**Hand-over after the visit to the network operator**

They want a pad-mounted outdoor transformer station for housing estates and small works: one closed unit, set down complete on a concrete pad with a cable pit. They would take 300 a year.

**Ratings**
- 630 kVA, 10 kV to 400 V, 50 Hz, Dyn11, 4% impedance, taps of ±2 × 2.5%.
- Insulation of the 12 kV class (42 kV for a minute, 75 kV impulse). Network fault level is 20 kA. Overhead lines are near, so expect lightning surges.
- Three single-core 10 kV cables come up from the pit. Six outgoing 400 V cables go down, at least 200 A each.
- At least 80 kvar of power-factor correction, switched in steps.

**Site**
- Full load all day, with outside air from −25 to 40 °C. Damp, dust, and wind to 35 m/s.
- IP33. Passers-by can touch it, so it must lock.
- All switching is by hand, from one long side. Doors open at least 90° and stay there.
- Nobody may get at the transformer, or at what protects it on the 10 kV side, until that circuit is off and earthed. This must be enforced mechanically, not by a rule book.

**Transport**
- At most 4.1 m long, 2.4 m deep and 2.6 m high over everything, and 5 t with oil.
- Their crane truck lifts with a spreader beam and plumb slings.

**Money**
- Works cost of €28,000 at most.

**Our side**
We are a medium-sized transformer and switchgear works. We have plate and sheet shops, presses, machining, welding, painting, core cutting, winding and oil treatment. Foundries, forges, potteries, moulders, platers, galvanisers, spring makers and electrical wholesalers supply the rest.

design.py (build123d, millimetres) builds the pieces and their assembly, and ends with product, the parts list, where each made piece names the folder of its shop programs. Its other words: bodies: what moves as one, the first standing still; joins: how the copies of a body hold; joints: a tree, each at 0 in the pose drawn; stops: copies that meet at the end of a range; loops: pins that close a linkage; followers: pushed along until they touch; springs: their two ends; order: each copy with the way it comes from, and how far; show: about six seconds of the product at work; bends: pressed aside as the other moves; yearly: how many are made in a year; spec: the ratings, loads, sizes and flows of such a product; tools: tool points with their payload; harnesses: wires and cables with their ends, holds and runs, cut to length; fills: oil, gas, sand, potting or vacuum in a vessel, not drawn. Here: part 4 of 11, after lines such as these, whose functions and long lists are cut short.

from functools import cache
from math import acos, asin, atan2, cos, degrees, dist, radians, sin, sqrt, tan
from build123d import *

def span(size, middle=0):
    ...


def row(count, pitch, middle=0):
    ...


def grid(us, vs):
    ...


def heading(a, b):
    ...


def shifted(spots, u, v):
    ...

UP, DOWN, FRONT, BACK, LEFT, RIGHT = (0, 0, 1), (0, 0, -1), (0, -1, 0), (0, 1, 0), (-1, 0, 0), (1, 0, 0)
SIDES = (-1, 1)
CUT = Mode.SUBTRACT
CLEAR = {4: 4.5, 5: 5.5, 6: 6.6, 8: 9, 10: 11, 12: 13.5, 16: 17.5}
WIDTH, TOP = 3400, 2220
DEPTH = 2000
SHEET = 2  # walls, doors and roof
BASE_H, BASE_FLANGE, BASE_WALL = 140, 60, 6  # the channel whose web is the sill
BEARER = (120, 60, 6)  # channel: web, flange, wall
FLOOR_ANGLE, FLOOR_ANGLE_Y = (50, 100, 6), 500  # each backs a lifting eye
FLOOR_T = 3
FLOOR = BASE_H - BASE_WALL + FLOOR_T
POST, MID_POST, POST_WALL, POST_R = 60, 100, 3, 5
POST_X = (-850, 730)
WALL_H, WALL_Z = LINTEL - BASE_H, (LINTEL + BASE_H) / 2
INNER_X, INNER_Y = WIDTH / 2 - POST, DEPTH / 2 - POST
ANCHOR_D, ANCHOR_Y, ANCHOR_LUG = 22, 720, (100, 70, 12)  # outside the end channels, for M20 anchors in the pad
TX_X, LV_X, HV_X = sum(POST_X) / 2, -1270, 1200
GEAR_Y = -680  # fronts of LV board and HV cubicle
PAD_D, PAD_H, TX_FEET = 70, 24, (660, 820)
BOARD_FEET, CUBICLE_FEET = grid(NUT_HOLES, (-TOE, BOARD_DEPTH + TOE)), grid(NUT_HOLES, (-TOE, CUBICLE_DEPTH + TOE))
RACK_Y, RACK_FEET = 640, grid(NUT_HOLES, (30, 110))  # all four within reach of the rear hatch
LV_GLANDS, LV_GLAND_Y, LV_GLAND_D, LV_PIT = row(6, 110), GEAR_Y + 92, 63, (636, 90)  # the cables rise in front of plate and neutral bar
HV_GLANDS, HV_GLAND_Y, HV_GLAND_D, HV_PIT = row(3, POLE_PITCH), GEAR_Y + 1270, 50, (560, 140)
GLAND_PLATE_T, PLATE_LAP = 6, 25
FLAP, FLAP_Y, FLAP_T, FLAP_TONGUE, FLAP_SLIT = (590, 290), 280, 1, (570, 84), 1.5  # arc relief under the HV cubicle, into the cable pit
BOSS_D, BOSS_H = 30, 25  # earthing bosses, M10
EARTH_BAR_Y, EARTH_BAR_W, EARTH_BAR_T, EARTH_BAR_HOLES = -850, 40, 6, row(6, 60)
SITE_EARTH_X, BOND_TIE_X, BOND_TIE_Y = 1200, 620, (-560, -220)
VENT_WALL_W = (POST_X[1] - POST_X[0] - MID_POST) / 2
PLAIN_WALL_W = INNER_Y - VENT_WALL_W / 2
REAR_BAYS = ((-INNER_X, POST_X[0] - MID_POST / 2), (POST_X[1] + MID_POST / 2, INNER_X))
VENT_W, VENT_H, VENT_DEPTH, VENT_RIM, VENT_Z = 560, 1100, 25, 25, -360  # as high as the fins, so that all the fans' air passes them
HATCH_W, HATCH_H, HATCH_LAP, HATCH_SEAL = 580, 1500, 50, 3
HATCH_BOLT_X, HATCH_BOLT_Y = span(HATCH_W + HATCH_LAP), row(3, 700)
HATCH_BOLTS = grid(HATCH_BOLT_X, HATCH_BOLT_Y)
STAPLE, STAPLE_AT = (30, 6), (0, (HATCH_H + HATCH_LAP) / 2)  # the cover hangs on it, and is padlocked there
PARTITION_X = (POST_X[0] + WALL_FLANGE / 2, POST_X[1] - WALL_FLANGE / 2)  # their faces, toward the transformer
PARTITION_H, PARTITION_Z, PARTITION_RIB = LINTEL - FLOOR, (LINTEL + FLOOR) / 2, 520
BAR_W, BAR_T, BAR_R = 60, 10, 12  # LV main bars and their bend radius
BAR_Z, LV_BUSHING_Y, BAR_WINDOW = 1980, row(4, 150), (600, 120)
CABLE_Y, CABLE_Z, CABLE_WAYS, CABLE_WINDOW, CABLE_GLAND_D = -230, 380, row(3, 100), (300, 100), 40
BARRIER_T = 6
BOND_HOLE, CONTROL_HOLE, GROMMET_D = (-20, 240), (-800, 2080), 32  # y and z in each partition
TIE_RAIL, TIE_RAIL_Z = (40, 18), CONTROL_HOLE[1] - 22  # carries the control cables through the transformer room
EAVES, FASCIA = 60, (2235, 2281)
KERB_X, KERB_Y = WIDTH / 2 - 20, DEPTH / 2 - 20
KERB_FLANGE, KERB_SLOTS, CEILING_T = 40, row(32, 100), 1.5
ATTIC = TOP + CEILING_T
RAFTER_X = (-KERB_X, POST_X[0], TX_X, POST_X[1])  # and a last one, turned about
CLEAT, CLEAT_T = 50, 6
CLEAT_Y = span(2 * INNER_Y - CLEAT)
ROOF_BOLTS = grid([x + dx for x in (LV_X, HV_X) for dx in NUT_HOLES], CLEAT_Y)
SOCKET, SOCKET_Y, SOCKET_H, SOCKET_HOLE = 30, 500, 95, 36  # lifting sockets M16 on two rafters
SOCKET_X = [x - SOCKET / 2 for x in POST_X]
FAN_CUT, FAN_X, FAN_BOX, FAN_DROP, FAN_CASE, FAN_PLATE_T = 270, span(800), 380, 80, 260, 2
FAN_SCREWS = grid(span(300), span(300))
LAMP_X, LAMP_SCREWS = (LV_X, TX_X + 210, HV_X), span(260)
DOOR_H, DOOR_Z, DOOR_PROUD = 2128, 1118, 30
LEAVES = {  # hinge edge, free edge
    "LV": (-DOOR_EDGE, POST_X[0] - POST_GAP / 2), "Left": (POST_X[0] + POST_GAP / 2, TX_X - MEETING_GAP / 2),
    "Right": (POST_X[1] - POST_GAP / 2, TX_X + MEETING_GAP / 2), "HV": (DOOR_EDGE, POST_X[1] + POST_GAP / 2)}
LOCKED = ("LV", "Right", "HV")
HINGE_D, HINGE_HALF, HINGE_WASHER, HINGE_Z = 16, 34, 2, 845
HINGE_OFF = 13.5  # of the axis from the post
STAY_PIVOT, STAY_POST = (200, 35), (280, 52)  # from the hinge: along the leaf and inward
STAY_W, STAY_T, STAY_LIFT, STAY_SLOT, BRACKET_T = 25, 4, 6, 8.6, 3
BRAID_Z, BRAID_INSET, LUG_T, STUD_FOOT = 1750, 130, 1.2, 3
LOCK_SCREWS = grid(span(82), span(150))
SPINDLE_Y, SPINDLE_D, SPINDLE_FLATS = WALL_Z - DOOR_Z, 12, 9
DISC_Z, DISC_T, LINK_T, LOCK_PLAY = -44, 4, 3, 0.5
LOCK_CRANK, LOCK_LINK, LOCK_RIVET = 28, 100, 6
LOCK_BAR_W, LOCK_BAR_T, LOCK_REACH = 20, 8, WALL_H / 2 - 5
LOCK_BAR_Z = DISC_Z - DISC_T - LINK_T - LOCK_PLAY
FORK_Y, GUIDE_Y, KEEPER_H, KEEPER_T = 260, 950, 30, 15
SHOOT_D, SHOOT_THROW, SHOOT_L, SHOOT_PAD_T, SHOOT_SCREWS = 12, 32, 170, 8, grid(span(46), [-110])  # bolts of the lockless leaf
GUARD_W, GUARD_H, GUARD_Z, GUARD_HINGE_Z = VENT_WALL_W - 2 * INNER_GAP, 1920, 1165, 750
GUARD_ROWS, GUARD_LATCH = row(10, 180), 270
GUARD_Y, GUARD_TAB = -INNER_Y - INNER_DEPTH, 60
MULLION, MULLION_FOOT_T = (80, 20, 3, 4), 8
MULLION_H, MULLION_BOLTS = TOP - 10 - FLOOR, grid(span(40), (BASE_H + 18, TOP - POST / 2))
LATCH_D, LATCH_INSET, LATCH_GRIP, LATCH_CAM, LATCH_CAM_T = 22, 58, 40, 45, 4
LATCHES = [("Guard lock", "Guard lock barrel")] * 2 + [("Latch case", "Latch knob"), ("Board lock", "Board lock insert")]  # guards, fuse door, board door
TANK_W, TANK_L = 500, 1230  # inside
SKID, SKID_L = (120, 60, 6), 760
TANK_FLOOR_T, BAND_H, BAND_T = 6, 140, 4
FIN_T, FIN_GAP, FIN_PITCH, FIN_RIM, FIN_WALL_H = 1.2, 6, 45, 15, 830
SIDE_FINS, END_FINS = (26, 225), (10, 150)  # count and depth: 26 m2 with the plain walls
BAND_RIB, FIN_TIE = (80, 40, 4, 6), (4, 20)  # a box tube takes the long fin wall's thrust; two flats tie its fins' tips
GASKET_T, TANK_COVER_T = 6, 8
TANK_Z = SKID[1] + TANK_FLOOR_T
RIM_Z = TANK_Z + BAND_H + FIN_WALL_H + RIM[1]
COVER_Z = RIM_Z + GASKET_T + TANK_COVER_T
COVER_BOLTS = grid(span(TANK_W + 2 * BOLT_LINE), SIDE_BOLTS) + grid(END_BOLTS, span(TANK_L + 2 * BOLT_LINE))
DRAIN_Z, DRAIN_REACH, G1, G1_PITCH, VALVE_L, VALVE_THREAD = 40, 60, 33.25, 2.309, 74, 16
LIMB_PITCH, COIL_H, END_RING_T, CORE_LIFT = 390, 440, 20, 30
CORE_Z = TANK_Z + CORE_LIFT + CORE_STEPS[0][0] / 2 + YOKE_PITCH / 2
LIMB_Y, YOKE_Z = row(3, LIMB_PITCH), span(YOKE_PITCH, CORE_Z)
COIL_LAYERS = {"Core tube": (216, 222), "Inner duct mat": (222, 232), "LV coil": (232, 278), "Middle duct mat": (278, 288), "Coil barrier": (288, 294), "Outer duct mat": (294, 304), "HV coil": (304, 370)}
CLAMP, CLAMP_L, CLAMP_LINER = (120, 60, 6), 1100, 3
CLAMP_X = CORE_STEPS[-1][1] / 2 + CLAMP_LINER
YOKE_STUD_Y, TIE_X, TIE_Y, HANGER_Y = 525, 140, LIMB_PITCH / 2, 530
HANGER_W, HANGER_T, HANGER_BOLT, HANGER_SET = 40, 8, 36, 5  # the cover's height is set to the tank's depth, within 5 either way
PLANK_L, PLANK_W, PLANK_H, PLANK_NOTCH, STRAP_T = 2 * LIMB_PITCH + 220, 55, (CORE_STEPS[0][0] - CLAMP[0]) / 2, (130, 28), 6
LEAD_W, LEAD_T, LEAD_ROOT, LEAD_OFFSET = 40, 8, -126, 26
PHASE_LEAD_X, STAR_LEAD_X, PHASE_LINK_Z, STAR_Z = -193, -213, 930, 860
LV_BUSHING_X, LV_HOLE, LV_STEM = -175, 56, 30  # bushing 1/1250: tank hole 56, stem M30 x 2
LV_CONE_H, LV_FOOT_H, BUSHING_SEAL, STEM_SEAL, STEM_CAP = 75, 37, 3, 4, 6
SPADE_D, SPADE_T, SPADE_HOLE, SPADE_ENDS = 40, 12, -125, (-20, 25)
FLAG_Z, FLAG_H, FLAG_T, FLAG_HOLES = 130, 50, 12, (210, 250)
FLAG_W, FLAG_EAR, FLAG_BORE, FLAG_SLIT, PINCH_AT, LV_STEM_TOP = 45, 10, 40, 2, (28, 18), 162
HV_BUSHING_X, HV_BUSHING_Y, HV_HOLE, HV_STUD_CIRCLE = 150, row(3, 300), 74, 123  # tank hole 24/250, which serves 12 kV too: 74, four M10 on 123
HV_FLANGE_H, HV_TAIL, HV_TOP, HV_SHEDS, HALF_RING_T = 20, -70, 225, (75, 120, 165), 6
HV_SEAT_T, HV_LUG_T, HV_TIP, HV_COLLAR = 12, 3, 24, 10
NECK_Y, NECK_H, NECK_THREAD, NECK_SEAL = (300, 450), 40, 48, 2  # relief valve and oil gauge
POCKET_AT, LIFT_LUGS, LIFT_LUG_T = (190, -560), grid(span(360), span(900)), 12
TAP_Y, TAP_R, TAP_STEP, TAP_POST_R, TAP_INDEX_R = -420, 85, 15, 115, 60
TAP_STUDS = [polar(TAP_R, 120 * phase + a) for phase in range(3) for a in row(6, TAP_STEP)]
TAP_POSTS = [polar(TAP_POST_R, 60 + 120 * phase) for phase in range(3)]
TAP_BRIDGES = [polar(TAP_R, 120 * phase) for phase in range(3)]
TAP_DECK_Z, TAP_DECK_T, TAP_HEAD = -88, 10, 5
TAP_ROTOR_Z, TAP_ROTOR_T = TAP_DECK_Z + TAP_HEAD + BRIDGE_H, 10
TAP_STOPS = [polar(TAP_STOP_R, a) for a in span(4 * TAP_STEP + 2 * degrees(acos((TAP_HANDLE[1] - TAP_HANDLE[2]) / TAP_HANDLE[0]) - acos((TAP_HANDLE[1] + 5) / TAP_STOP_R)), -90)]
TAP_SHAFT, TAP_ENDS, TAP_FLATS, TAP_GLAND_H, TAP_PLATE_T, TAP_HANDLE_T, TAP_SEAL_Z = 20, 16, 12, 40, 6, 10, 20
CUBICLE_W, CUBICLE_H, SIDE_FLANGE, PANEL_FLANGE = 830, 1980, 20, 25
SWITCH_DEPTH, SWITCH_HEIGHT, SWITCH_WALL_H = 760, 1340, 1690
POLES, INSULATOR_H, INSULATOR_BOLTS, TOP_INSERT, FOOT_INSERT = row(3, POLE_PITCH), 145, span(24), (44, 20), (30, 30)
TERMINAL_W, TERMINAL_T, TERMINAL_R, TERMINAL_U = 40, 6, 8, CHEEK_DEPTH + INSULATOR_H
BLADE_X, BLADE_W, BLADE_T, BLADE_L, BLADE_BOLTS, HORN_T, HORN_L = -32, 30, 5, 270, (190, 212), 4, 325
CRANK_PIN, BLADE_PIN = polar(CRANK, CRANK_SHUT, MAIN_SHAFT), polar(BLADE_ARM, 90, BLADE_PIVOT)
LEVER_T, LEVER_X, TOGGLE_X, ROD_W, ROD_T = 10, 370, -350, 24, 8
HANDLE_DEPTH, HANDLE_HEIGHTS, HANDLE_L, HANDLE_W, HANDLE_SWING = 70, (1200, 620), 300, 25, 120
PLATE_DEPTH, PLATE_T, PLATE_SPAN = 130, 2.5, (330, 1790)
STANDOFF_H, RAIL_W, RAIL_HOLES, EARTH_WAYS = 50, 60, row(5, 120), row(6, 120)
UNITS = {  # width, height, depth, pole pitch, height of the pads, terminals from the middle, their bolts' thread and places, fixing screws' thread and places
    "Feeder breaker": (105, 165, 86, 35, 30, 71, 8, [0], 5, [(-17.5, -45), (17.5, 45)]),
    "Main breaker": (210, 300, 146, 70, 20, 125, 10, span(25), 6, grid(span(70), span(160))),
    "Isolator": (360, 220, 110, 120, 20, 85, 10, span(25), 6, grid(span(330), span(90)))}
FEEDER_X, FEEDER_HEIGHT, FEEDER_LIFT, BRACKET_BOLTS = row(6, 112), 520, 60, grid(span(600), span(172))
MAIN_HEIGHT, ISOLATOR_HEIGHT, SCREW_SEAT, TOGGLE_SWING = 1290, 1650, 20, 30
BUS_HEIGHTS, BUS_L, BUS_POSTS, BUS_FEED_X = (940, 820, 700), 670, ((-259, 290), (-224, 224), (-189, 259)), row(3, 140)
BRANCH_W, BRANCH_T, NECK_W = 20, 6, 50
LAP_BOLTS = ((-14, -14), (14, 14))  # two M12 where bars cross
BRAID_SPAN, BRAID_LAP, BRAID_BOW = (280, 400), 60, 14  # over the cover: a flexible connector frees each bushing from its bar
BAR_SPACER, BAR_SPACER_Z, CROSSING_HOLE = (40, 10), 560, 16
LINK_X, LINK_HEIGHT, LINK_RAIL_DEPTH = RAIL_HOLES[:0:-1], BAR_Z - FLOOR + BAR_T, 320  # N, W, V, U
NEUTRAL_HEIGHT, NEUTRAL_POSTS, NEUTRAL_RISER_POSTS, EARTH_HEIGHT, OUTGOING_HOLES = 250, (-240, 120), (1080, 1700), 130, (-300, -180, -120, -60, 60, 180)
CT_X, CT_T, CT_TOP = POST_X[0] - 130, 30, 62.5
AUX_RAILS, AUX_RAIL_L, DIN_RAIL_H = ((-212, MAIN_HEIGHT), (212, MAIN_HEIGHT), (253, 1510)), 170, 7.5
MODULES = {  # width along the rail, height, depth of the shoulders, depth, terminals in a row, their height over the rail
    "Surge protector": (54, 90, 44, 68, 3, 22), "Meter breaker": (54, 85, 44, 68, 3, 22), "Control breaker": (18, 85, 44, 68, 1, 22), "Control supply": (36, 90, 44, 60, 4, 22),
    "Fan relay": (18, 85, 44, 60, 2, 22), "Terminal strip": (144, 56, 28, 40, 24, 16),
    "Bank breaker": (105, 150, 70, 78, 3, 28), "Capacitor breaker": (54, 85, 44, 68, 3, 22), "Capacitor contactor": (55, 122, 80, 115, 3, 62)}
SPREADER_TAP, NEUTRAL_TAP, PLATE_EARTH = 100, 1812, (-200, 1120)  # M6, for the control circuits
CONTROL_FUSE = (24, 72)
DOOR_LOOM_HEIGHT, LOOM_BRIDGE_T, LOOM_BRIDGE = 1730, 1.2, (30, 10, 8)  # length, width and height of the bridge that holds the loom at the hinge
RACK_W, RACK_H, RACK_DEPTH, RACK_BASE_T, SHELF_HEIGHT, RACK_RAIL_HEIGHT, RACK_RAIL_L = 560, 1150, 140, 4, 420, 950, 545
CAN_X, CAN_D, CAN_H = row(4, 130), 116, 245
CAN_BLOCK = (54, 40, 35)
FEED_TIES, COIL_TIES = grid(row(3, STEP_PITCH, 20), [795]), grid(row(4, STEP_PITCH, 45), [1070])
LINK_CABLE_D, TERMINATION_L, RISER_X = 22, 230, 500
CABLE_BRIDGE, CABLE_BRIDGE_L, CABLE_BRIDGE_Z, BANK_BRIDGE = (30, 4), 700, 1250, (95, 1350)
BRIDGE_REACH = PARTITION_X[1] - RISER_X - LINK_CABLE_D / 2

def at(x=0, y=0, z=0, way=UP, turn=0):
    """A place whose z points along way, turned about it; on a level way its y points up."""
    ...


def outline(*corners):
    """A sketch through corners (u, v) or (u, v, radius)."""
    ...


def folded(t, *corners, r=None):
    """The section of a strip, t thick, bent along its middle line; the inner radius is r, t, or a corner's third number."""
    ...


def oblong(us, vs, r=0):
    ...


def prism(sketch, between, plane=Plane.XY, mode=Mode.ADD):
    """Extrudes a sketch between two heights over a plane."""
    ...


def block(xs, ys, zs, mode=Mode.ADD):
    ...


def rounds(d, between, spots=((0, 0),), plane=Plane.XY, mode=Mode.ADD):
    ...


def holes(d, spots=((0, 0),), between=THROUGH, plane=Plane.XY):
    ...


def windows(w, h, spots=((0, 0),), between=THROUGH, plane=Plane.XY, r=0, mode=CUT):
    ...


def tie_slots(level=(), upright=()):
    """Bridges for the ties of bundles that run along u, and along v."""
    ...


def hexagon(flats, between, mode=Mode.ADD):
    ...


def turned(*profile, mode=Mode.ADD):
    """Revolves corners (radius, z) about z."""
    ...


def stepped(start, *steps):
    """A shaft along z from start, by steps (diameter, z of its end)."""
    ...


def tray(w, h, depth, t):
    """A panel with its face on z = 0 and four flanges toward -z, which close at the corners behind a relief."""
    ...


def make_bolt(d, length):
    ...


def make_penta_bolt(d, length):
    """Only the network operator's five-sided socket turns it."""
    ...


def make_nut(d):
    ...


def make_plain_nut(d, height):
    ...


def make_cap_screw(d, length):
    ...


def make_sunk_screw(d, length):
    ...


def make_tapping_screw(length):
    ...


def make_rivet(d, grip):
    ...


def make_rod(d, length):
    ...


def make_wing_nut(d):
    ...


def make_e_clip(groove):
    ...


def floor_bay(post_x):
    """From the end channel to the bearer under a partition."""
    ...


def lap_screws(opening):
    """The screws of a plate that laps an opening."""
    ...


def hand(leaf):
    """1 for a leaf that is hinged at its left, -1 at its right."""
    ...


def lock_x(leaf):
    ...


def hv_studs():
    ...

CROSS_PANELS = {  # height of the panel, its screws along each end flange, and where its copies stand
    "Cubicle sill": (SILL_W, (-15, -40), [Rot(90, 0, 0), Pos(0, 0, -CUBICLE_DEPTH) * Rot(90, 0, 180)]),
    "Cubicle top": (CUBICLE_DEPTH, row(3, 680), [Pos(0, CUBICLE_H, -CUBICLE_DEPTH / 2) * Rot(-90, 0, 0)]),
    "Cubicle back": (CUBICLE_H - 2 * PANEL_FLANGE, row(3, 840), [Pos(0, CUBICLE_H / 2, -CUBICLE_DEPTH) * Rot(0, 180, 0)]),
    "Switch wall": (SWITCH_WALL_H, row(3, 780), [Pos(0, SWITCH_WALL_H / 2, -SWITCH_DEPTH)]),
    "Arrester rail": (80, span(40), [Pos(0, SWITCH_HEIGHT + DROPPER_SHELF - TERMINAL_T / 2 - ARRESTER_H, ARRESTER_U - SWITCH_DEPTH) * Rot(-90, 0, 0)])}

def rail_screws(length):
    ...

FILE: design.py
def branch(phase):
    """From a feeder's terminal up across the lower busbars, and down onto its own."""
    pad, reach_y = UNITS["Feeder breaker"][4:6]
    rise, drop = BUS_HEIGHTS[phase] - FEEDER_HEIGHT - reach_y, FEEDER_LIFT + pad - STANDOFF_H - BAR_T
    knee = rise - BAR_W / 2 - 2
    with BuildPart() as bar:
        prism(folded(BRANCH_T, (-10, BRANCH_T / 2), (knee - drop, BRANCH_T / 2), (knee, BRANCH_T / 2 - drop), (rise + 20, BRANCH_T / 2 - drop), r=8), span(BRANCH_W), Plane.YZ)
        holes(CLEAR[8], [(0, 0), (0, rise)])
    return bar.part


def make_branch_u():
    return branch(0)


def make_branch_v():
    return branch(1)


def make_branch_w():
    return branch(2)


def spread(shift, length, way):
    """The outline of a bar that leaves the main breaker's terminal up or down, narrow, and steps aside by shift."""
    edges = [[(s * NECK_W / 2, -18 * way), (s * NECK_W / 2, start * way), (shift + s * BAR_W / 2, (start + abs(shift + s * (BAR_W - NECK_W) / 2)) * way), (shift + s * BAR_W / 2, length * way)]
             for s in SIDES for start in [28 if s * shift >= 0 else 52]]
    return outline(*edges[0], *edges[1][::-1])


def bus_feed(phase):
    """From the main breaker down behind the upper busbars, and forward onto its own."""
    pitch, pad, reach_y, _, bolts = UNITS["Main breaker"][3:8]
    shift, fall, lift = BUS_FEED_X[phase] - (phase - 1) * pitch, MAIN_HEIGHT - reach_y - BUS_HEIGHTS[phase], STANDOFF_H - BAR_T - pad
    knee = BAR_W / 2 + 4 - fall
    with BuildPart() as bar:
        prism(folded(BAR_T, (20, BAR_T / 2), (knee + 50, BAR_T / 2), (knee, BAR_T / 2 + lift), (-fall - BAR_W, BAR_T / 2 + lift), r=BAR_R), span(300), Plane.YZ)
        prism(spread(shift, fall + BAR_W / 2, -1), span(200), mode=Mode.INTERSECT)
        holes(CLEAR[10], grid(bolts, [0]))
        holes(CLEAR[12], shifted(LAP_BOLTS, shift, -fall))
    return bar.part


def make_bus_feed_u():
    return bus_feed(0)


def make_bus_feed_v():
    return bus_feed(1)


def make_bus_feed_w():
    return bus_feed(2)


def spreader(shift):
    rise, bolts = ISOLATOR_HEIGHT - UNITS["Isolator"][5] - MAIN_HEIGHT - UNITS["Main breaker"][5], UNITS["Main breaker"][7]
    with BuildPart() as bar:
        prism(spread(shift, rise + 18, 1), span(BAR_T))
        holes(CLEAR[10], grid(bolts, [0]) + shifted(grid(bolts, [0]), shift, rise))
        holes(6, [(shift, SPREADER_TAP)])
    return bar.part


def make_outer_spreader():
    return spreader(UNITS["Isolator"][3] - UNITS["Main breaker"][3])


def make_middle_spreader():
    return spreader(0)


def incoming_link(k):
    """From the crossing with a transformer bar forward and down: to the isolator, or behind the plate to the neutral bar."""
    crossing, pad = GEAR_Y + PLATE_DEPTH - LV_BUSHING_Y[k], UNITS["Isolator"][4]
    z, foot = (pad + BAR_T / 2, ISOLATOR_HEIGHT + UNITS["Isolator"][5]) if k else (-PLATE_T - STANDOFF_H - BAR_T / 2, NEUTRAL_HEIGHT)
    with BuildPart() as bar:
        prism(folded(BAR_T, (foot - LINK_HEIGHT - (18 if k else BAR_W / 2), z), (0, z), (0, crossing - BAR_W / 2), r=BAR_R), span(BAR_W), Plane.YZ)
        holes(CLEAR[12], [(u, crossing - v) for u, v in LAP_BOLTS], plane=Plane.XZ)
        holes(CLEAR[10], [(0, PLATE_DEPTH - LINK_RAIL_DEPTH)], plane=Plane.XZ)
        holes(CLEAR[10], shifted(grid(UNITS["Isolator"][7], [foot]) if k else grid([0], NEUTRAL_RISER_POSTS), 0, -LINK_HEIGHT))
        if not k:
            holes(CLEAR[12], shifted(LAP_BOLTS, 0, foot - LINK_HEIGHT))
            holes(6, [(0, NEUTRAL_TAP - LINK_HEIGHT)])
    return bar.part


def make_incoming_link_n():
    return incoming_link(0)


def make_incoming_link_w():
    return incoming_link(1)


def make_incoming_link_v():
    return incoming_link(2)


def make_incoming_link_u():
    return incoming_link(3)


def make_flexible_connector():
    """Copper braid with two pressed ends; the lower one is a bar end 60."""
    (low, high), middle_z = BRAID_SPAN, sum(BRAID_SPAN) / 2
    with BuildPart() as braid:
        prism(folded(BAR_T, (0, FLAG_HOLES[0] - 20), (0, low + 10), (BRAID_BOW, middle_z), (0, high - 10), (0, high + BRAID_LAP), r=60), span(BAR_W), Plane.XZ)
        holes(CLEAR[12], grid([0], FLAG_HOLES), plane=Plane.YZ)
    return braid.part


def make_bar_spacer():
    """Takes the short-circuit force between the four risers."""
    with BuildPart() as strip:
        prism(oblong(span(LV_BUSHING_Y[-1] - LV_BUSHING_Y[0] + BAR_W), span(BAR_SPACER[0]), 5), (0, BAR_SPACER[1]))
        holes(CLEAR[10], grid(LV_BUSHING_Y, [0]))
    return strip.part


def transformer_bar(k):
    """From a flexible connector up, and through the barrier to its link."""
    crossing, cover = LV_X + LINK_X[k] - TX_X - LV_BUSHING_X, FLOOR + PAD_H + COVER_Z - BAR_Z
    riser = (FLAG_T - BAR_T) / 2
    with BuildPart() as bar:
        prism(folded(BAR_T, (riser, cover + BRAID_SPAN[1]), (riser, 0), (crossing - BAR_W / 2, 0), r=BAR_R), span(BAR_W), Plane.XZ)
        holes(10, [(0, cover + BAR_SPACER_Z)], plane=Plane.YZ)
        holes(CROSSING_HOLE, shifted(LAP_BOLTS, crossing, 0))
    return bar.part


def make_transformer_bar_n():
    return transformer_bar(0)


def make_transformer_bar_w():
    return transformer_bar(1)


def make_transformer_bar_v():
    return transformer_bar(2)


def make_transformer_bar_u():
    return transformer_bar(3)


def make_neutral_bar():
    with BuildPart() as bar:
        block(span(BUS_L - 20), span(BAR_W), (0, BAR_T))
        holes(CLEAR[10], grid((*NEUTRAL_POSTS, *OUTGOING_HOLES, 0), [0]))
        holes(CLEAR[12], shifted(LAP_BOLTS, LINK_X[0], 0))
    return bar.part


def make_board_earth_bar():
    with BuildPart() as bar:
        block(span(BUS_L - 20), span(TERMINAL_W), (0, TERMINAL_T))
        holes(CLEAR[10], grid(RAIL_HOLES + EARTH_WAYS, [0]))
    return bar.part


def make_neutral_earth_link():
    fall, back = NEUTRAL_HEIGHT - EARTH_HEIGHT, 1.5 * TERMINAL_T - STANDOFF_H
    with BuildPart() as bar:
        prism(folded(TERMINAL_T, (20, -TERMINAL_T / 2), (-40, -TERMINAL_T / 2), (40 - fall, back), (-20 - fall, back), r=TERMINAL_R), span(TERMINAL_W), Plane.YZ)
        holes(CLEAR[10], [(0, 0), (0, -fall)])
    return bar.part


def make_current_transformer():
    """CT window 60.5 x 10.5; a screw in its lug bears on the bar."""
    with BuildPart() as case:
        prism(oblong(span(95), (CT_TOP - 109, CT_TOP), 6), span(CT_T))
        block(span(20), (12, 20), (CT_T / 2, CT_T / 2 + 16))
        windows(BAR_W + 0.5, BAR_T + 0.5, [(0, 0.25)])
        holes(5, [(0, CT_T / 2 + 9)], plane=Plane.XZ)
    return case.part


def din_rail(length):
    """DIN rail 35 x 7.5."""
    half = [(13, 0.5), (13, 7), (17.5, 7)]
    with BuildPart() as rail:
        prism(folded(1, *[(-u, v) for u, v in half[::-1]], *half, r=0.3), span(length), Plane.YZ)
        windows(15, 5.3, grid(row((length - 20) // 25 + 1, 25), [0]), r=2.6)
    return rail.part


def make_short_din_rail():
    return din_rail(AUX_RAIL_L)


def make_long_din_rail():
    return din_rail(RACK_RAIL_L)


def terminal_row(name):
    w, _, _, _, ways, _ = MODULES[name]
    return row(ways, w / ways)


def module(name):
    """A device with a DIN foot; its origin lies on the face of the rail's lips."""
    w, h, shoulder, depth, ways, level = MODULES[name]
    mouth = 0.55 * w / ways
    with BuildPart() as device:
        block(span(w - 0.4), span(h), (-5.5, shoulder))
        block(span(w - 0.4), span(min(45, h / 2 + 3)), (shoulder, depth))
        block(span(w), span(32), (-5.5, 0), CUT)
        block(span(w), span(35.2), (-1.2, 0), CUT)
        for s in SIDES:
            windows(mouth, mouth, grid(terminal_row(name), [level]), (s * h / 2, s * (h / 2 - 1)), Plane.XZ)
        holes(min(mouth, 7), grid(terminal_row(name), span(h - 14)), (shoulder - 4, shoulder))  # over the terminal screws
        if "breaker" in name:
            prism(outline((0, depth), (12, depth), (14, depth + 8), (9, depth + 9)), span(w - 6), Plane.YZ)
    return device.part


def make_surge_protector():
    return module("Surge protector")


def make_meter_breaker():
    return module("Meter breaker")


def make_control_breaker():
    return module("Control breaker")


def make_control_supply():
    return module("Control supply")


def make_fan_relay():
    return module("Fan relay")


def make_terminal_strip():
    return module("Terminal strip")


def make_bank_breaker():
    return module("Bank breaker")


def make_control_fuse():
    """Screws straight into the bar, so that no wire lies ahead of it."""
    d, length = CONTROL_FUSE
    with BuildPart() as holder:
        turned((0, -8), (3, -8), (3, 6), (d / 2, 6), (d / 2, length, 3), (0, length))
        hexagon(19, (0, 6))
    return holder.part


def make_capacitor_breaker():
    return module("Capacitor breaker")


def make_capacitor_contactor():
    return module("Capacitor contactor")


def make_rack_base():
    with BuildPart() as base:
        prism(oblong(span(RACK_W + 10), (-40, RACK_DEPTH + 10), 8), (0, RACK_BASE_T))
        holes(CLEAR[12], RACK_FEET)
    return base.part


def make_capacitor_rack():
    edge = RACK_W / 2 - SHEET / 2
    with BuildPart() as rack:
        prism(folded(SHEET, (-edge, RACK_DEPTH), (-edge, -SHEET / 2), (edge, -SHEET / 2), (edge, RACK_DEPTH)), (-RACK_H, -RACK_BASE_T), Plane.XZ)
        holes(5, shifted(rail_screws(RACK_RAIL_L), 0, RACK_RAIL_HEIGHT))
        tie_slots(FEED_TIES + COIL_TIES)
    return rack.part


def make_capacitor_shelf():
    with BuildPart() as shelf:
        tray(RACK_W - 2 * SHEET, RACK_DEPTH, PANEL_FLANGE, SHEET)
        holes(CLEAR[12], grid(CAN_X, [0]))
    return shelf.part


def make_capacitor():
    with BuildPart() as can:
        stepped(-16, (12, 0), (CAN_D, CAN_H))
        block(span(CAN_BLOCK[0]), span(CAN_BLOCK[1]), (CAN_H, CAN_H + CAN_BLOCK[2]))  # terminal block
    return can.part


# ======== What ends and holds the cables

def make_cable_termination():
    """Lug M12 and a shrunk-on sleeve; the cable leaves toward -y."""
    with BuildPart() as end:
        prism(oblong(span(28), (-30, 14), 10), (0, HV_LUG_T))
        rounds(14, (26, 60), [(0, HV_LUG_T / 2)], Plane.XZ)
        rounds(30, (60, TERMINATION_L), [(0, HV_LUG_T / 2)], Plane.XZ)
        holes(13)
    return end.part


def bridge(length, w, height, t, foot):
    """A strap along x that stands on two feet."""
    half = [(length / 2, height - t / 2), (length / 2, t / 2), (length / 2 + foot, t / 2)]
    prism(folded(t, *[(-u, v) for u, v in half[::-1]], *half, r=1.25 * t), span(w), Plane.XZ)

def make_cable_bridge():
    with BuildPart() as strap:
        bridge(CABLE_BRIDGE_L, CABLE_BRIDGE[0], BRIDGE_REACH, CABLE_BRIDGE[1], 35)
        windows(5, 12, [(y + dy, 0) for y in HV_BUSHING_Y for dy in span(LINK_CABLE_D)])  # for ties
    return strap.part


def make_loom_bridge():
    with BuildPart() as strap:
        bridge(*LOOM_BRIDGE, LOOM_BRIDGE_T, 10)
    return strap.part


def make_tie_rail():
    with BuildPart() as rail:
        tray(PARTITION_X[1] - PARTITION_X[0], *TIE_RAIL, SHEET)
    return rail.part


# ======== Where each copy stands

PLACES = {}  # piece: the place of each copy
HARDWARE = {}  # standard part: its kind and sizes
STANDARD = {
    "bolt": make_bolt, "combi": make_bolt, "nut": make_nut, "flange lock nut": make_nut, "cap screw": make_cap_screw, "screw": make_tapping_screw, "rivet": make_rivet, "wing nut": make_wing_nut, "clip": make_e_clip,
    "penta": make_penta_bolt, "sunk screw": make_sunk_screw, "thin nut": lambda d, pitch: make_plain_nut(d, d / 2), "rod": make_rod,
}


def placed(name, piece):
    return [place * piece for place in PLACES[name]]


def hardware(name):
    kind, *sizes = HARDWARE[name]
    return placed(name, STANDARD[kind](*sizes))


def fasten(name, kind, places):
    HARDWARE[name], PLACES[name] = kind, places


def on(name, *places):
    """The same places on every copy of a piece."""
    return [copy * place for copy in PLACES[name] for place in places]


def over(spots, z=0, way=UP):
    return [at(u, v, z, way) for u, v in spots]


def bolted(name, d, length, grip, places, live=False):
    """Bolts with their nuts; those of joints that carry current have a captive conical washer."""
    fasten(f"{name} bolt", ("combi" if live else "bolt", d, length), places)
    fasten(f"{name} nut", ("nut", d), on(f"{name} bolt", at(0, 0, -grip, DOWN)))


# ---- Base, frame, walls
UNDER_FLOOR = FLOOR - FLOOR_T
PLACES.update({
    "Long channel": [at(0, s * DEPTH / 2, BASE_H / 2, turn=90 + 90 * s) for s in SIDES],
    "End channel": [at(s * WIDTH / 2, 0, BASE_H / 2, turn=90 * s) for s in SIDES],
    "Bearer": [at(x + s * BEARER[1] / 2, 0, UNDER_FLOOR - BEARER[0] / 2, turn=90 + 90 * s) for xs in (POST_X, span(TX_FEET[0], TX_X)) for s, x in zip(SIDES, xs)],
    **{f"{room} floor angle": [at(end * (WIDTH / 2 - BASE_WALL - floor_bay(x) / 2), s * FLOOR_ANGLE_Y, UNDER_FLOOR, turn=90 + 90 * s) for s in SIDES] for room, end, x in zip(("LV", "HV"), SIDES, POST_X)},
    "Lifting eye": [at(s * WIDTH / 2, y, UNDER_FLOOR - FLOOR_ANGLE[1] / 2, (s, 0, 0)) for s in SIDES for y in span(2 * FLOOR_ANGLE_Y - FLOOR_ANGLE[2])],
    "Anchor lug": [at(s * WIDTH / 2, y, turn=90 - 90 * s) for s in SIDES for y in span(2 * ANCHOR_Y)],
    "LV floor": [at(LV_X, 0, FLOOR)], "Middle floor": [at(TX_X, 0, FLOOR)], "HV floor": [at(HV_X, 0, FLOOR)],
    "Transformer pad": over(shifted(grid(*map(span, TX_FEET)), TX_X, 0), UNDER_FLOOR),
    "Earth boss": [at(TX_X + EARTH_BAR_HOLES[k], EARTH_BAR_Y, FLOOR) for k in (0, -1)] + [at(s * SITE_EARTH_X, DEPTH / 2, BASE_H / 2, BACK) for s in SIDES],
    "Main earth bar": [at(TX_X, EARTH_BAR_Y, FLOOR + BOSS_H)],
    "Corner post": over(grid(span(WIDTH - POST), span(DEPTH - POST)), BASE_H),
    "Middle post": over(grid(POST_X, span(DEPTH - POST)), BASE_H),
    "Front rail": [at(0, (POST - DEPTH) / 2, TOP - POST / 2)], "Rear rail": [at(0, (DEPTH - POST) / 2, TOP - POST / 2, turn=180)],
    "End rail": [at(s * (WIDTH - POST) / 2, 0, TOP - POST / 2, turn=90 * s) for s in SIDES],
    "Cross rail": [at(x, 0, TOP - POST / 2, turn=90) for x in POST_X],
    "Roof cleat": over(grid((LV_X, HV_X), CLEAT_Y), TOP),
    "Plain wall": [at(s * WIDTH / 2, y, WALL_Z, (s, 0, 0)) for s in SIDES for y in span(VENT_WALL_W + PLAIN_WALL_W)],
    "Vent wall": [at(s * WIDTH / 2, 0, WALL_Z, (s, 0, 0)) for s in SIDES] + [at(x, DEPTH / 2, WALL_Z, BACK) for x in span(VENT_WALL_W, TX_X)],
    "LV rear wall": [at(sum(REAR_BAYS[0]) / 2, DEPTH / 2, WALL_Z, BACK)], "HV rear wall": [at(sum(REAR_BAYS[1]) / 2, DEPTH / 2, WALL_Z, BACK)],
    "LV partition": [at(PARTITION_X[0], 0, PARTITION_Z, RIGHT)], "HV partition": [at(PARTITION_X[1], 0, PARTITION_Z, LEFT)],
    "Grommet": [at(x, y, z, (-s, 0, 0)) for s, x in zip(SIDES, PARTITION_X) for y, z in (BOND_HOLE, CONTROL_HOLE)],
    "Bar barrier": [at(PARTITION_X[0], 0, BAR_Z, RIGHT)], "Relief flap": [at(HV_X, FLAP_Y, FLOOR)],
    "LV gland plate": [at(LV_X, LV_GLAND_Y, FLOOR)], "HV gland plate": [at(HV_X, HV_GLAND_Y, FLOOR)], "Link gland plate": [at(PARTITION_X[1], CABLE_Y, CABLE_Z, LEFT)],
    "Guard mullion": [at(TX_X, MULLION[1] / 2 - INNER_Y, FLOOR)], "Mullion foot": [at(TX_X, -INNER_Y, BASE_H)],
    "Room lamp": [at(x, -INNER_Y, TOP - POST / 2, BACK) for x in LAMP_X],
})
HATCHES = PLACES["LV rear wall"] + PLACES["HV rear wall"]
PLACES.update({
    "Vent frame": on("Vent wall", at(0, VENT_Z, -SHEET - VENT_DEPTH, DOWN)),
    "Cover staple": [wall * at(*STAPLE_AT) for wall in HATCHES], "Rear cover seal": HATCHES, "Rear cover": [wall * at(0, 0, HATCH_SEAL, DOWN) for wall in HATCHES],
})
for name, xs in (("LV", LV_GLANDS), ("HV", HV_GLANDS), ("Link", CABLE_WAYS)):
    PLACES[f"{name} gland"] = on(f"{name} gland plate", *over(grid(xs, [0]), GLAND_PLATE_T))
    PLACES[f"{name} gland nut"] = on(f"{name} gland plate", *over(grid(xs, [0]), 0, DOWN))
fasten("Gland plate bolt", ("bolt", 5, 16), on("LV gland plate", *over(lap_screws(LV_PIT), GLAND_PLATE_T)) + on("HV gland plate", *over(lap_screws(HV_PIT), GLAND_PLATE_T))
       + on("Relief flap", *over(lap_screws(FLAP), FLAP_T)))
fasten("Barrier screw", ("screw", 16), on("Bar barrier", *over(lap_screws(BAR_WINDOW), BARRIER_T)) + on("Link gland plate", *over(lap_screws(CABLE_WINDOW), GLAND_PLATE_T)))
fasten("Mullion bolt", ("cap screw", 6, 12), [at(TX_X + x, MULLION[2] - INNER_Y, z, BACK) for x, z in MULLION_BOLTS])
PLACES["Nut strip"] = [wall * at(x, 0, -SHEET, DOWN) for wall in HATCHES for x in HATCH_BOLT_X]
fasten("Rear cover bolt", ("penta", 8, 16), [wall * place for wall in HATCHES for place in over(HATCH_BOLTS, HATCH_SEAL + SHEET)])
FLOOR_NUTS = [(x, y + dy) for x, y, feet in ((LV_X, GEAR_Y, BOARD_FEET), (LV_X, RACK_Y, RACK_FEET), (HV_X, GEAR_Y, CUBICLE_FEET)) for _, dy in feet[:2]]
PLACES["Nut plate"] = over(FLOOR_NUTS, UNDER_FLOOR, DOWN) + on("Roof cleat", at(0, 0, CEILING_T))
fasten("Earth bar bolt", ("bolt", 10, 20), [boss * at(0, 0, BOSS_H + EARTH_BAR_T) for boss in PLACES["Earth boss"][:2]])
fasten("Lamp screw", ("bolt", 5, 10), on("Room lamp", *over(grid(LAMP_SCREWS, [0]), 4)))

# ---- Roof
PLACES.update({
    "LV ceiling": [at(LV_X, 0, ATTIC)], "Middle ceiling": [at(TX_X, 0, ATTIC)], "HV ceiling": [at(HV_X, 0, ATTIC)],
    "Roof kerb": [at(0, s * KERB_Y, ATTIC, turn=90 + 90 * s) for s in SIDES],
    "Rafter": [at(x, 0, ATTIC) for x in RAFTER_X] + [at(KERB_X, 0, ATTIC, turn=180)],
    "Front roof sheet": [at(0, 0, ATTIC)], "Rear roof sheet": [at(0, 0, ATTIC, turn=180)],
    "Gable": [at(s * (WIDTH / 2 + EAVES), 0, ATTIC, turn=90 + 90 * s) for s in SIDES],
    "Roof socket": over(grid(SOCKET_X, span(2 * SOCKET_Y)), ATTIC),
    **{name: [at(TX_X + x, 0, TOP - FAN_DROP, DOWN) for x in FAN_X] for name in ("Fan box", "Roof fan")},
    "Fan grommet": [at(TX_X + x, -FAN_BOX / 2, TOP - FAN_DROP / 2, FRONT) for x in FAN_X],
})
fasten("Socket plug", ("bolt", 16, 25), on("Roof socket", at(0, 0, SOCKET_H)))
fasten("Fan screw", ("screw", 13), on("Roof fan", *over(FAN_SCREWS, FAN_PLATE_T)))
fasten("Roof bolt", ("bolt", 10, 20), over(ROOF_BOLTS, TOP - CLEAT_T, DOWN))

# ---- Doors, stays, locks and guards
DOOR_Y = -DEPTH / 2 - DOOR_PROUD
LEAF = {leaf: at(sum(edges) / 2, DOOR_Y, DOOR_Z, FRONT) for leaf, edges in LEAVES.items()}
HINGE_LINE = {leaf: (edges[0] - hand(leaf) * HINGE_D / 2, -DEPTH / 2 - HINGE_OFF) for leaf, edges in LEAVES.items()}
STAY_ENDS = [[(x + hand(leaf) * u, y + v) for u, v in (STAY_PIVOT, STAY_POST)] for leaf, (x, y) in HINGE_LINE.items()]
STAY_TOP = BASE_H + STAY_LIFT + STAY_T
SPINDLES = {leaf: LEAF[leaf] * at(lock_x(leaf), SPINDLE_Y) for leaf in LEAVES}
BAR_WAYS = [SPINDLES[leaf] * at(turn=turn) for leaf in LOCKED for turn in (0, 180)]  # y points along each bar
GUARD_LINE = [(TX_X + s * (VENT_WALL_W - HINGE_OFF), GUARD_Y - HINGE_D / 2) for s in SIDES]
for leaf in LEAVES:
    PLACES[f"{leaf} door"], PLACES[f"{leaf} door seal"] = [LEAF[leaf]], [LEAF[leaf] * at(0, 0, -DOOR_PROUD)]
PLACES.update({
    "Stiffener": [LEAF[leaf] * at(0, 0, -SHEET) for leaf in LEAVES]
    + [wall * at(x, 0, -SHEET) for wall in PLACES["LV partition"] + PLACES["HV partition"] for x in span(2 * PARTITION_RIB)],
    "Meeting strip": [at(LEAVES["Left"][1], DOOR_Y, WALL_Z, FRONT)],
    "Door stay": [at(*pivot, BASE_H + STAY_LIFT, turn=heading(pivot, stud)) for pivot, stud in STAY_ENDS],
    "Stay bracket": [at(pivot[0], DOOR_Y, STAY_TOP + LOCK_PLAY, FRONT) for pivot, _ in STAY_ENDS],
    "Stay post": [at(*stud, BASE_H) for _, stud in STAY_ENDS],
    "Lock seat": [LEAF[leaf] * at(lock_x(leaf)) for leaf in LOCKED],
    "Lock cover": [LEAF[leaf] * at(lock_x(leaf)) for leaf in LOCKED],
    "Lock handle": [SPINDLES[leaf] for leaf in LOCKED],
    "Lock disc": [SPINDLES[leaf] * at(0, 0, DISC_Z) for leaf in LOCKED],
    "Lock link": [way * at(0, LOCK_CRANK, DISC_Z - DISC_T - LOCK_PLAY / 2, turn=90) for way in BAR_WAYS],
    "Lock bar": [way * at(0, LOCK_CRANK + LOCK_LINK, LOCK_BAR_Z, turn=90) for way in BAR_WAYS],
    "Bar fork": [way * at(0, FORK_Y) for way in BAR_WAYS], "Bar guide": [way * at(0, GUIDE_Y) for way in BAR_WAYS],
    "Lock keeper": [spindle * at(turn=turn) * at(0, WALL_H / 2, LOCK_BAR_Z) for turn in (0, 180) for spindle in SPINDLES.values()],
    "Shoot bolt case": [SPINDLES["Left"] * at(turn=turn) * at(0, LOCK_REACH, LOCK_BAR_Z - SHOOT_D / 2) for turn in (0, 180)],
    "Left guard": [at(TX_X - VENT_WALL_W / 2, GUARD_Y, GUARD_Z, FRONT)], "Right guard": [at(TX_X + VENT_WALL_W / 2, GUARD_Y, GUARD_Z, FRONT)],
})
PLACES["Shoot bolt"], PLACES["Shoot bolt pad"] = PLACES["Shoot bolt case"], on("Shoot bolt case", at(0, 0, SHOOT_D / 2 - LOCK_BAR_Z - SHEET))
fasten("Stay rivet", ("rivet", 8, STAY_T + LOCK_PLAY + BRACKET_T), on("Door stay", at(0, 0, STAY_T + LOCK_PLAY + BRACKET_T)))
fasten("Stay wing nut", ("wing nut", 8), on("Stay post", at(0, 0, STAY_LIFT + STAY_T)))
fasten("Lock screw", ("cap screw", 6, 8), on("Lock seat", *over(LOCK_SCREWS, -SHEET, DOWN)))
fasten("Disc bolt", ("bolt", 6, 12), on("Lock disc", at(0, 0, -DISC_T, DOWN)))
fasten("Disc rivet", ("rivet", LOCK_RIVET, DISC_T + LINK_T + LOCK_PLAY), [way * at(0, LOCK_CRANK, DISC_Z) for way in BAR_WAYS])
fasten("Bar rivet", ("rivet", LOCK_RIVET, LOCK_BAR_T + LINK_T + LOCK_PLAY), on("Lock bar", at(0, 0, -LOCK_BAR_T, DOWN)))
fasten("Shoot bolt screw", ("bolt", 6, 10), on("Shoot bolt pad", *over(SHOOT_SCREWS, -SHOOT_PAD_T - 4, DOWN)))
JAMB_X = {"LV": -INNER_X, "Left": POST_X[0] + MID_POST / 2, "Right": POST_X[1] - MID_POST / 2, "HV": INNER_X}
PLACES["Earth stud"] = ([at(JAMB_X[leaf] + hand(leaf) * BRAID_INSET / 2, DOOR_Y + SHEET, BRAID_Z, BACK) for leaf in LEAVES]
                        + [at(JAMB_X[leaf], 20 - DEPTH / 2, BRAID_Z - BRAID_INSET, (hand(leaf), 0, 0)) for leaf in LEAVES])


def hang(line, heights, post_way=FRONT, door_way=LEFT):
    """The hinges of one door; the ways are those of the faces that they are welded to."""
    for name, way in (("Hinge pin", post_way), ("Hinge socket", door_way)):
        PLACES.setdefault(name, []).extend(at(*line, z, way) for z in heights)


def latch(place):
    """A quarter-turn latch whose cam points along the place's x."""
    case, spindle = LATCHES[len(PLACES.get("Latch cam", []))]
    for name, own in ((case, at()), (spindle, at()), ("Latch nut", at(0, 0, -SHEET, DOWN)), ("Latch cam", at(0, 0, -LATCH_GRIP)), ("Latch bolt", at(0, 0, -LATCH_GRIP - LATCH_CAM_T, DOWN))):
        PLACES.setdefault(name, []).append(place * own)


HARDWARE["Latch bolt"] = ("bolt", 6, 12)
for leaf, line in HINGE_LINE.items():
    hang(line, span(2 * HINGE_Z, DOOR_Z), FRONT, (-hand(leaf), 0, 0))
GUARDS = ["Left guard", "Right guard"]
for s, line, name in zip(SIDES, GUARD_LINE, GUARDS):
    hang(line, span(2 * GUARD_HINGE_Z, GUARD_Z), (-s, 0, 0), FRONT)
    latch(PLACES[name][0] * at(s * (LATCH_INSET - GUARD_W / 2), GUARD_LATCH, turn=90 + 90 * s))
    PLACES["Earth stud"] += on(name, at(s * (GUARD_W / 2 - BRAID_INSET), GUARD_LATCH))


# ---- Transformer
TX = at(TX_X, 0, FLOOR + PAD_H)
COVER = TX * at(0, 0, COVER_Z)
TAP = COVER * at(0, TAP_Y)
TANK_SIDES = [TX * at(s * TANK_W / 2, turn=-90 * s) for s in SIDES]  # y points outward
TANK_ENDS = [TX * at(0, s * TANK_L / 2, turn=90 - 90 * s) for s in SIDES]
DRAIN = TX * at(0, -TANK_L / 2 - BAND_T, TANK_Z + DRAIN_Z, FRONT)
LV_BUSHINGS = [COVER * at(LV_BUSHING_X, y) for y in LV_BUSHING_Y]  # N, W, V, U
HV_BUSHINGS = [COVER * at(HV_BUSHING_X, y, HV_SEAT_T) for y in HV_BUSHING_Y]
CORE_SIDES = [TX * at(turn=turn) for turn in (180, 0)]  # x points outward
COIL_TOP, LV_CONE_TOP = CORE_Z + COIL_H / 2, BUSHING_SEAL + LV_CONE_H


def raised(places, *heights):
    return [place * at(0, 0, z) for z in heights for place in places]


PLACES.update({
    "Skid": [TX * at(0, y) for y in span(TX_FEET[1])], "Tank floor": [TX * at(0, 0, TANK_Z)],
    "Side band": raised(TANK_SIDES, TANK_Z), "Front band": raised(TANK_ENDS[:1], TANK_Z), "Rear band": raised(TANK_ENDS[1:], TANK_Z),
    "Side fin wall": raised(TANK_SIDES, TANK_Z + BAND_H), "End fin wall": raised(TANK_ENDS, TANK_Z + BAND_H),
    "Side rim": raised(TANK_SIDES, RIM_Z), "End rim": raised(TANK_ENDS, RIM_Z),
    "Long gasket stop": raised(TANK_SIDES, RIM_Z), "Gasket stop": raised(TANK_ENDS, RIM_Z),
    "Tank gasket": [TX * at(0, 0, RIM_Z)], "Tank cover": [COVER], "Cover insert": [COVER * at(LV_BUSHING_X)],
    "Band rib": [wall * at(0, BAND_T + BAND_RIB[0] / 2, TANK_Z + BAND_H - BAND_RIB[1] / 2) for wall in TANK_SIDES],
    "Fin tie": [wall * at(0, FIN_T + SIDE_FINS[1], z) for wall in TANK_SIDES for z in span(FIN_WALL_H - 2 * FIN_RIM - FIN_TIE[1], TANK_Z + BAND_H + FIN_WALL_H / 2)],
    "Drain nipple": [DRAIN], "Drain valve": raised([DRAIN], DRAIN_REACH + VALVE_L / 2 - VALVE_THREAD),
    "Drain lever": raised([DRAIN], DRAIN_REACH + VALVE_L / 2 - VALVE_THREAD), "Drain plug": raised([DRAIN], DRAIN_REACH + VALVE_L - VALVE_THREAD),
    "Lifting lug": [COVER * at(*spot) for spot in LIFT_LUGS], "Filler neck": [COVER * at(0, y) for y in NECK_Y], "Neck seal": [COVER * at(0, y, NECK_H) for y in NECK_Y],
    "Relief valve": [COVER * at(0, NECK_Y[0], NECK_H + NECK_SEAL)], "Oil gauge": [COVER * at(0, NECK_Y[1], NECK_H + NECK_SEAL)],
    "Thermometer pocket": [COVER * at(*POCKET_AT)], "Thermometer": [COVER * at(*POCKET_AT, 25)],
    "Core yoke": [TX * at(0, 0, z, way) for z, way in zip(YOKE_Z, (DOWN, UP))],
    "Outer limb": [TX * at(0, s * LIMB_PITCH, CORE_Z, turn=90 - 90 * s) for s in SIDES], "Middle limb": [TX * at(0, 0, CORE_Z)],
    **{name: [TX * at(0, y, CORE_Z - COIL_H / 2) for y in LIMB_Y] for name in COIL_LAYERS},
    "End ring": [TX * at(0, y, CORE_Z + s * COIL_H / 2, (0, 0, s)) for s in SIDES for y in LIMB_Y],
    "Pressure plank": [side * at(CLAMP_X, 0, CORE_Z + s * (COIL_H / 2 + END_RING_T), (0, 0, s)) for s in SIDES for side in CORE_SIDES],
    "Core clamp": [side * at(CLAMP_X, 0, z) for z in YOKE_Z for side in CORE_SIDES], "Clamp liner": [side * at(CLAMP_X, 0, z) for z in YOKE_Z for side in CORE_SIDES],
    "Core foot": [TX * at(0, y, TANK_Z) for y in span(2 * TIE_Y)], "Foot pad": [TX * at(0, y, TANK_Z + STRAP_T) for y in span(2 * TIE_Y)],
    "Lead board": [TX * at(0, 0, YOKE_Z[1] - CLAMP[0] / 2 + CLAMP[2])], "Lead batten": [TX * at(0, y, COIL_TOP, FRONT) for y in span(2 * TIE_Y)],
    "Core hanger": [side * at(CLAMP_X, y, YOKE_Z[1] + HANGER_BOLT) for side in CORE_SIDES for y in span(2 * HANGER_Y)],
    "Phase lead": [TX * at(0, y + LEAD_OFFSET, COIL_TOP) for y in LIMB_Y], "Star lead": [TX * at(0, y - LEAD_OFFSET, COIL_TOP) for y in LIMB_Y],
    "Star bar": [TX * at(STAR_LEAD_X - LEAD_T, -LEAD_OFFSET, STAR_Z)], "Star riser": [TX * at(STAR_LEAD_X, LV_BUSHING_Y[0], STAR_Z)],
    **{f"Phase link {phase}": [COVER * at(PHASE_LEAD_X + LEAD_T, y, SPADE_HOLE)] for phase, y in zip("WVU", LV_BUSHING_Y[1:])},
    "LV porcelain": LV_BUSHINGS, "LV inner porcelain": raised(LV_BUSHINGS, -TANK_COVER_T - BUSHING_SEAL), "LV bushing seal": raised(LV_BUSHINGS, 0, -TANK_COVER_T - BUSHING_SEAL),
    "LV stem": LV_BUSHINGS, "LV stem seal": raised(LV_BUSHINGS, LV_CONE_TOP), "LV stem cap": raised(LV_BUSHINGS, LV_CONE_TOP + STEM_SEAL), "LV flag": raised(LV_BUSHINGS, FLAG_Z),
    "Bushing seat": HV_BUSHINGS, "HV porcelain": HV_BUSHINGS, "HV bushing seal": HV_BUSHINGS, "HV stem": HV_BUSHINGS,
    "HV stem collar": raised(HV_BUSHINGS, HV_TAIL - HV_COLLAR), "HV stem seal": raised(HV_BUSHINGS, HV_TOP), "HV stem cap": raised(HV_BUSHINGS, HV_TOP + STEM_SEAL),
    "Half ring": [bushing * at(0, 0, BUSHING_SEAL + HV_FLANGE_H, turn=turn) for bushing in HV_BUSHINGS for turn in (90, -90)],
    "Tap gland": [TAP], "Tap index plate": raised([TAP], TAP_GLAND_H - 2), "Tap shaft": [TAP], "Tap O ring": raised([TAP], TAP_SEAL_Z), "Tap handle": raised([TAP], TAP_GLAND_H),
    "Index plunger": [TAP * at(0, -TAP_INDEX_R, TAP_GLAND_H + TAP_HANDLE_T)], "Index pin": [TAP * at(0, -TAP_INDEX_R, TAP_GLAND_H + TAP_HANDLE_T)],
    "Tap post stud": [TAP * at(*spot, -TANK_COVER_T, DOWN) for spot in TAP_POSTS], "Tap post": [TAP * at(*spot, TAP_DECK_Z) for spot in TAP_POSTS], "Tap deck": raised([TAP], TAP_DECK_Z), "Tap stud": [TAP * at(*spot, TAP_DECK_Z) for spot in TAP_STUDS],
    "Tap rotor": raised([TAP], TAP_ROTOR_Z), "Tap bridge": [TAP * at(*spot, TAP_ROTOR_Z, turn=120 * phase) for phase, spot in enumerate(TAP_BRIDGES)],
})
PLACES["Earth boss"].append(DRAIN * at(-150, 30))
CLAMP_ENDS = (YOKE_Z[0] - CLAMP[0] / 2 - STRAP_T, YOKE_Z[1] + CLAMP[0] / 2)
fasten("Skid bolt", ("bolt", 16, 30), on("Transformer pad", at(0, 0, FLOOR_T + PAD_H + SKID[2])))
fasten("Tank cover bolt", ("bolt", 10, 30), [COVER * at(*spot) for spot in COVER_BOLTS])
fasten("Yoke stud", ("rod", 16, 270), [TX * at(135, y, z, RIGHT) for z in YOKE_Z for y in span(2 * YOKE_STUD_Y)])
fasten("Yoke nut", ("nut", 16), on("Core clamp", *[at(CLAMP[2], y, 0, RIGHT) for y in span(2 * YOKE_STUD_Y)]))
fasten("Tie rod", ("rod", 12, 850), [TX * at(x, y, CLAMP_ENDS[1] + 20) for x, y in grid(span(2 * TIE_X), span(2 * TIE_Y))])
fasten("Tie nut", ("nut", 12), [TX * at(x, y, z, way) for z, way in zip(CLAMP_ENDS, (DOWN, UP)) for x, y in grid(span(2 * TIE_X), span(2 * TIE_Y))])
bolted("Hanger", 12, 30, HANGER_T + CLAMP[2], on("Core hanger", at(-HANGER_T, way=LEFT)))
bolted("Spade", 12, 40, SPADE_T + LEAD_T, on("LV stem", at(-SPADE_T / 2 - LEAD_T, 0, SPADE_HOLE, LEFT)), live=True)
fasten("LV stem nut", ("thin nut", LV_STEM, 2), on("LV stem cap", at(0, 0, STEM_CAP)))
fasten("Flag pinch bolt", ("bolt", 10, 40), on("LV flag", at(FLAG_W / 2, *PINCH_AT, RIGHT)))
fasten("Bushing stud", ("rod", 10, 55), on("HV porcelain", *over(hv_studs(), 56 - HV_SEAT_T)))
fasten("Bushing nut", ("nut", 10), on("HV porcelain", *over(hv_studs(), BUSHING_SEAL + HV_FLANGE_H + HALF_RING_T)))
fasten("HV stem nut", ("nut", 12), on("HV stem cap", at(0, 0, STEM_CAP)))
fasten("HV lug nut", ("nut", 12), on("HV stem nut", at(0, 0, 12 + HV_LUG_T)))
fasten("Tap stop screw", ("cap screw", 6, 8), on("Tap index plate", *over(TAP_STOPS)))
fasten("Tap deck bolt", ("bolt", 8, 25), on("Tap post", at(0, 0, -TAP_DECK_T, DOWN)))
fasten("Tap shaft bolt", ("bolt", 8, 16), [TAP * at(0, 0, TAP_ROTOR_Z, DOWN), TAP * at(0, 0, TAP_GLAND_H + TAP_HANDLE_T)])


# ---- HV cubicle
CUBICLE, CUBICLE_LEFT = at(HV_X, GEAR_Y, FLOOR, FRONT), HV_X - CUBICLE_W / 2
SWITCH = CUBICLE * at(0, SWITCH_HEIGHT, -SWITCH_DEPTH)
TWINS, LINK_HEADING = span(TERMINAL_T + BLADE_T, BLADE_X), heading(CRANK_PIN, BLADE_PIN)
TONGUE_LEFT, ROD_X = BLADE_X - TERMINAL_T / 2, LEVER_X + (LEVER_T + ROD_T) / 2 + 0.2
INTERLOCK_H = sum(HANDLE_HEIGHTS) / 2 - SWITCH_HEIGHT
REAR_POSTS, TOGGLE_CRANKS = ["Sensing post", "Dropper post"], ["Toggle crank", "Earthing toggle crank"]


def side(x, spot, turn=0, way=LEFT):
    """A place in the switch's mechanism: across at x, and at the spot (u, h)."""
    return at(HV_X + x, GEAR_Y + SWITCH_DEPTH - spot[0], FLOOR + SWITCH_HEIGHT + spot[1], way, turn)


def per_pole(xs, spot, turn=0, way=LEFT):
    return [side(pole + x, spot, turn, way) for pole in POLES for x in xs]


def facing(spot, turn):
    """Twin blades, with their bevels toward each other."""
    return [place * at(way=(UP, DOWN)[n % 2]) for n, place in enumerate(per_pole(TWINS, spot, turn))]


PLACES.update({
    **{name: [CUBICLE * place for place in places] for name, (_, _, places) in CROSS_PANELS.items()},
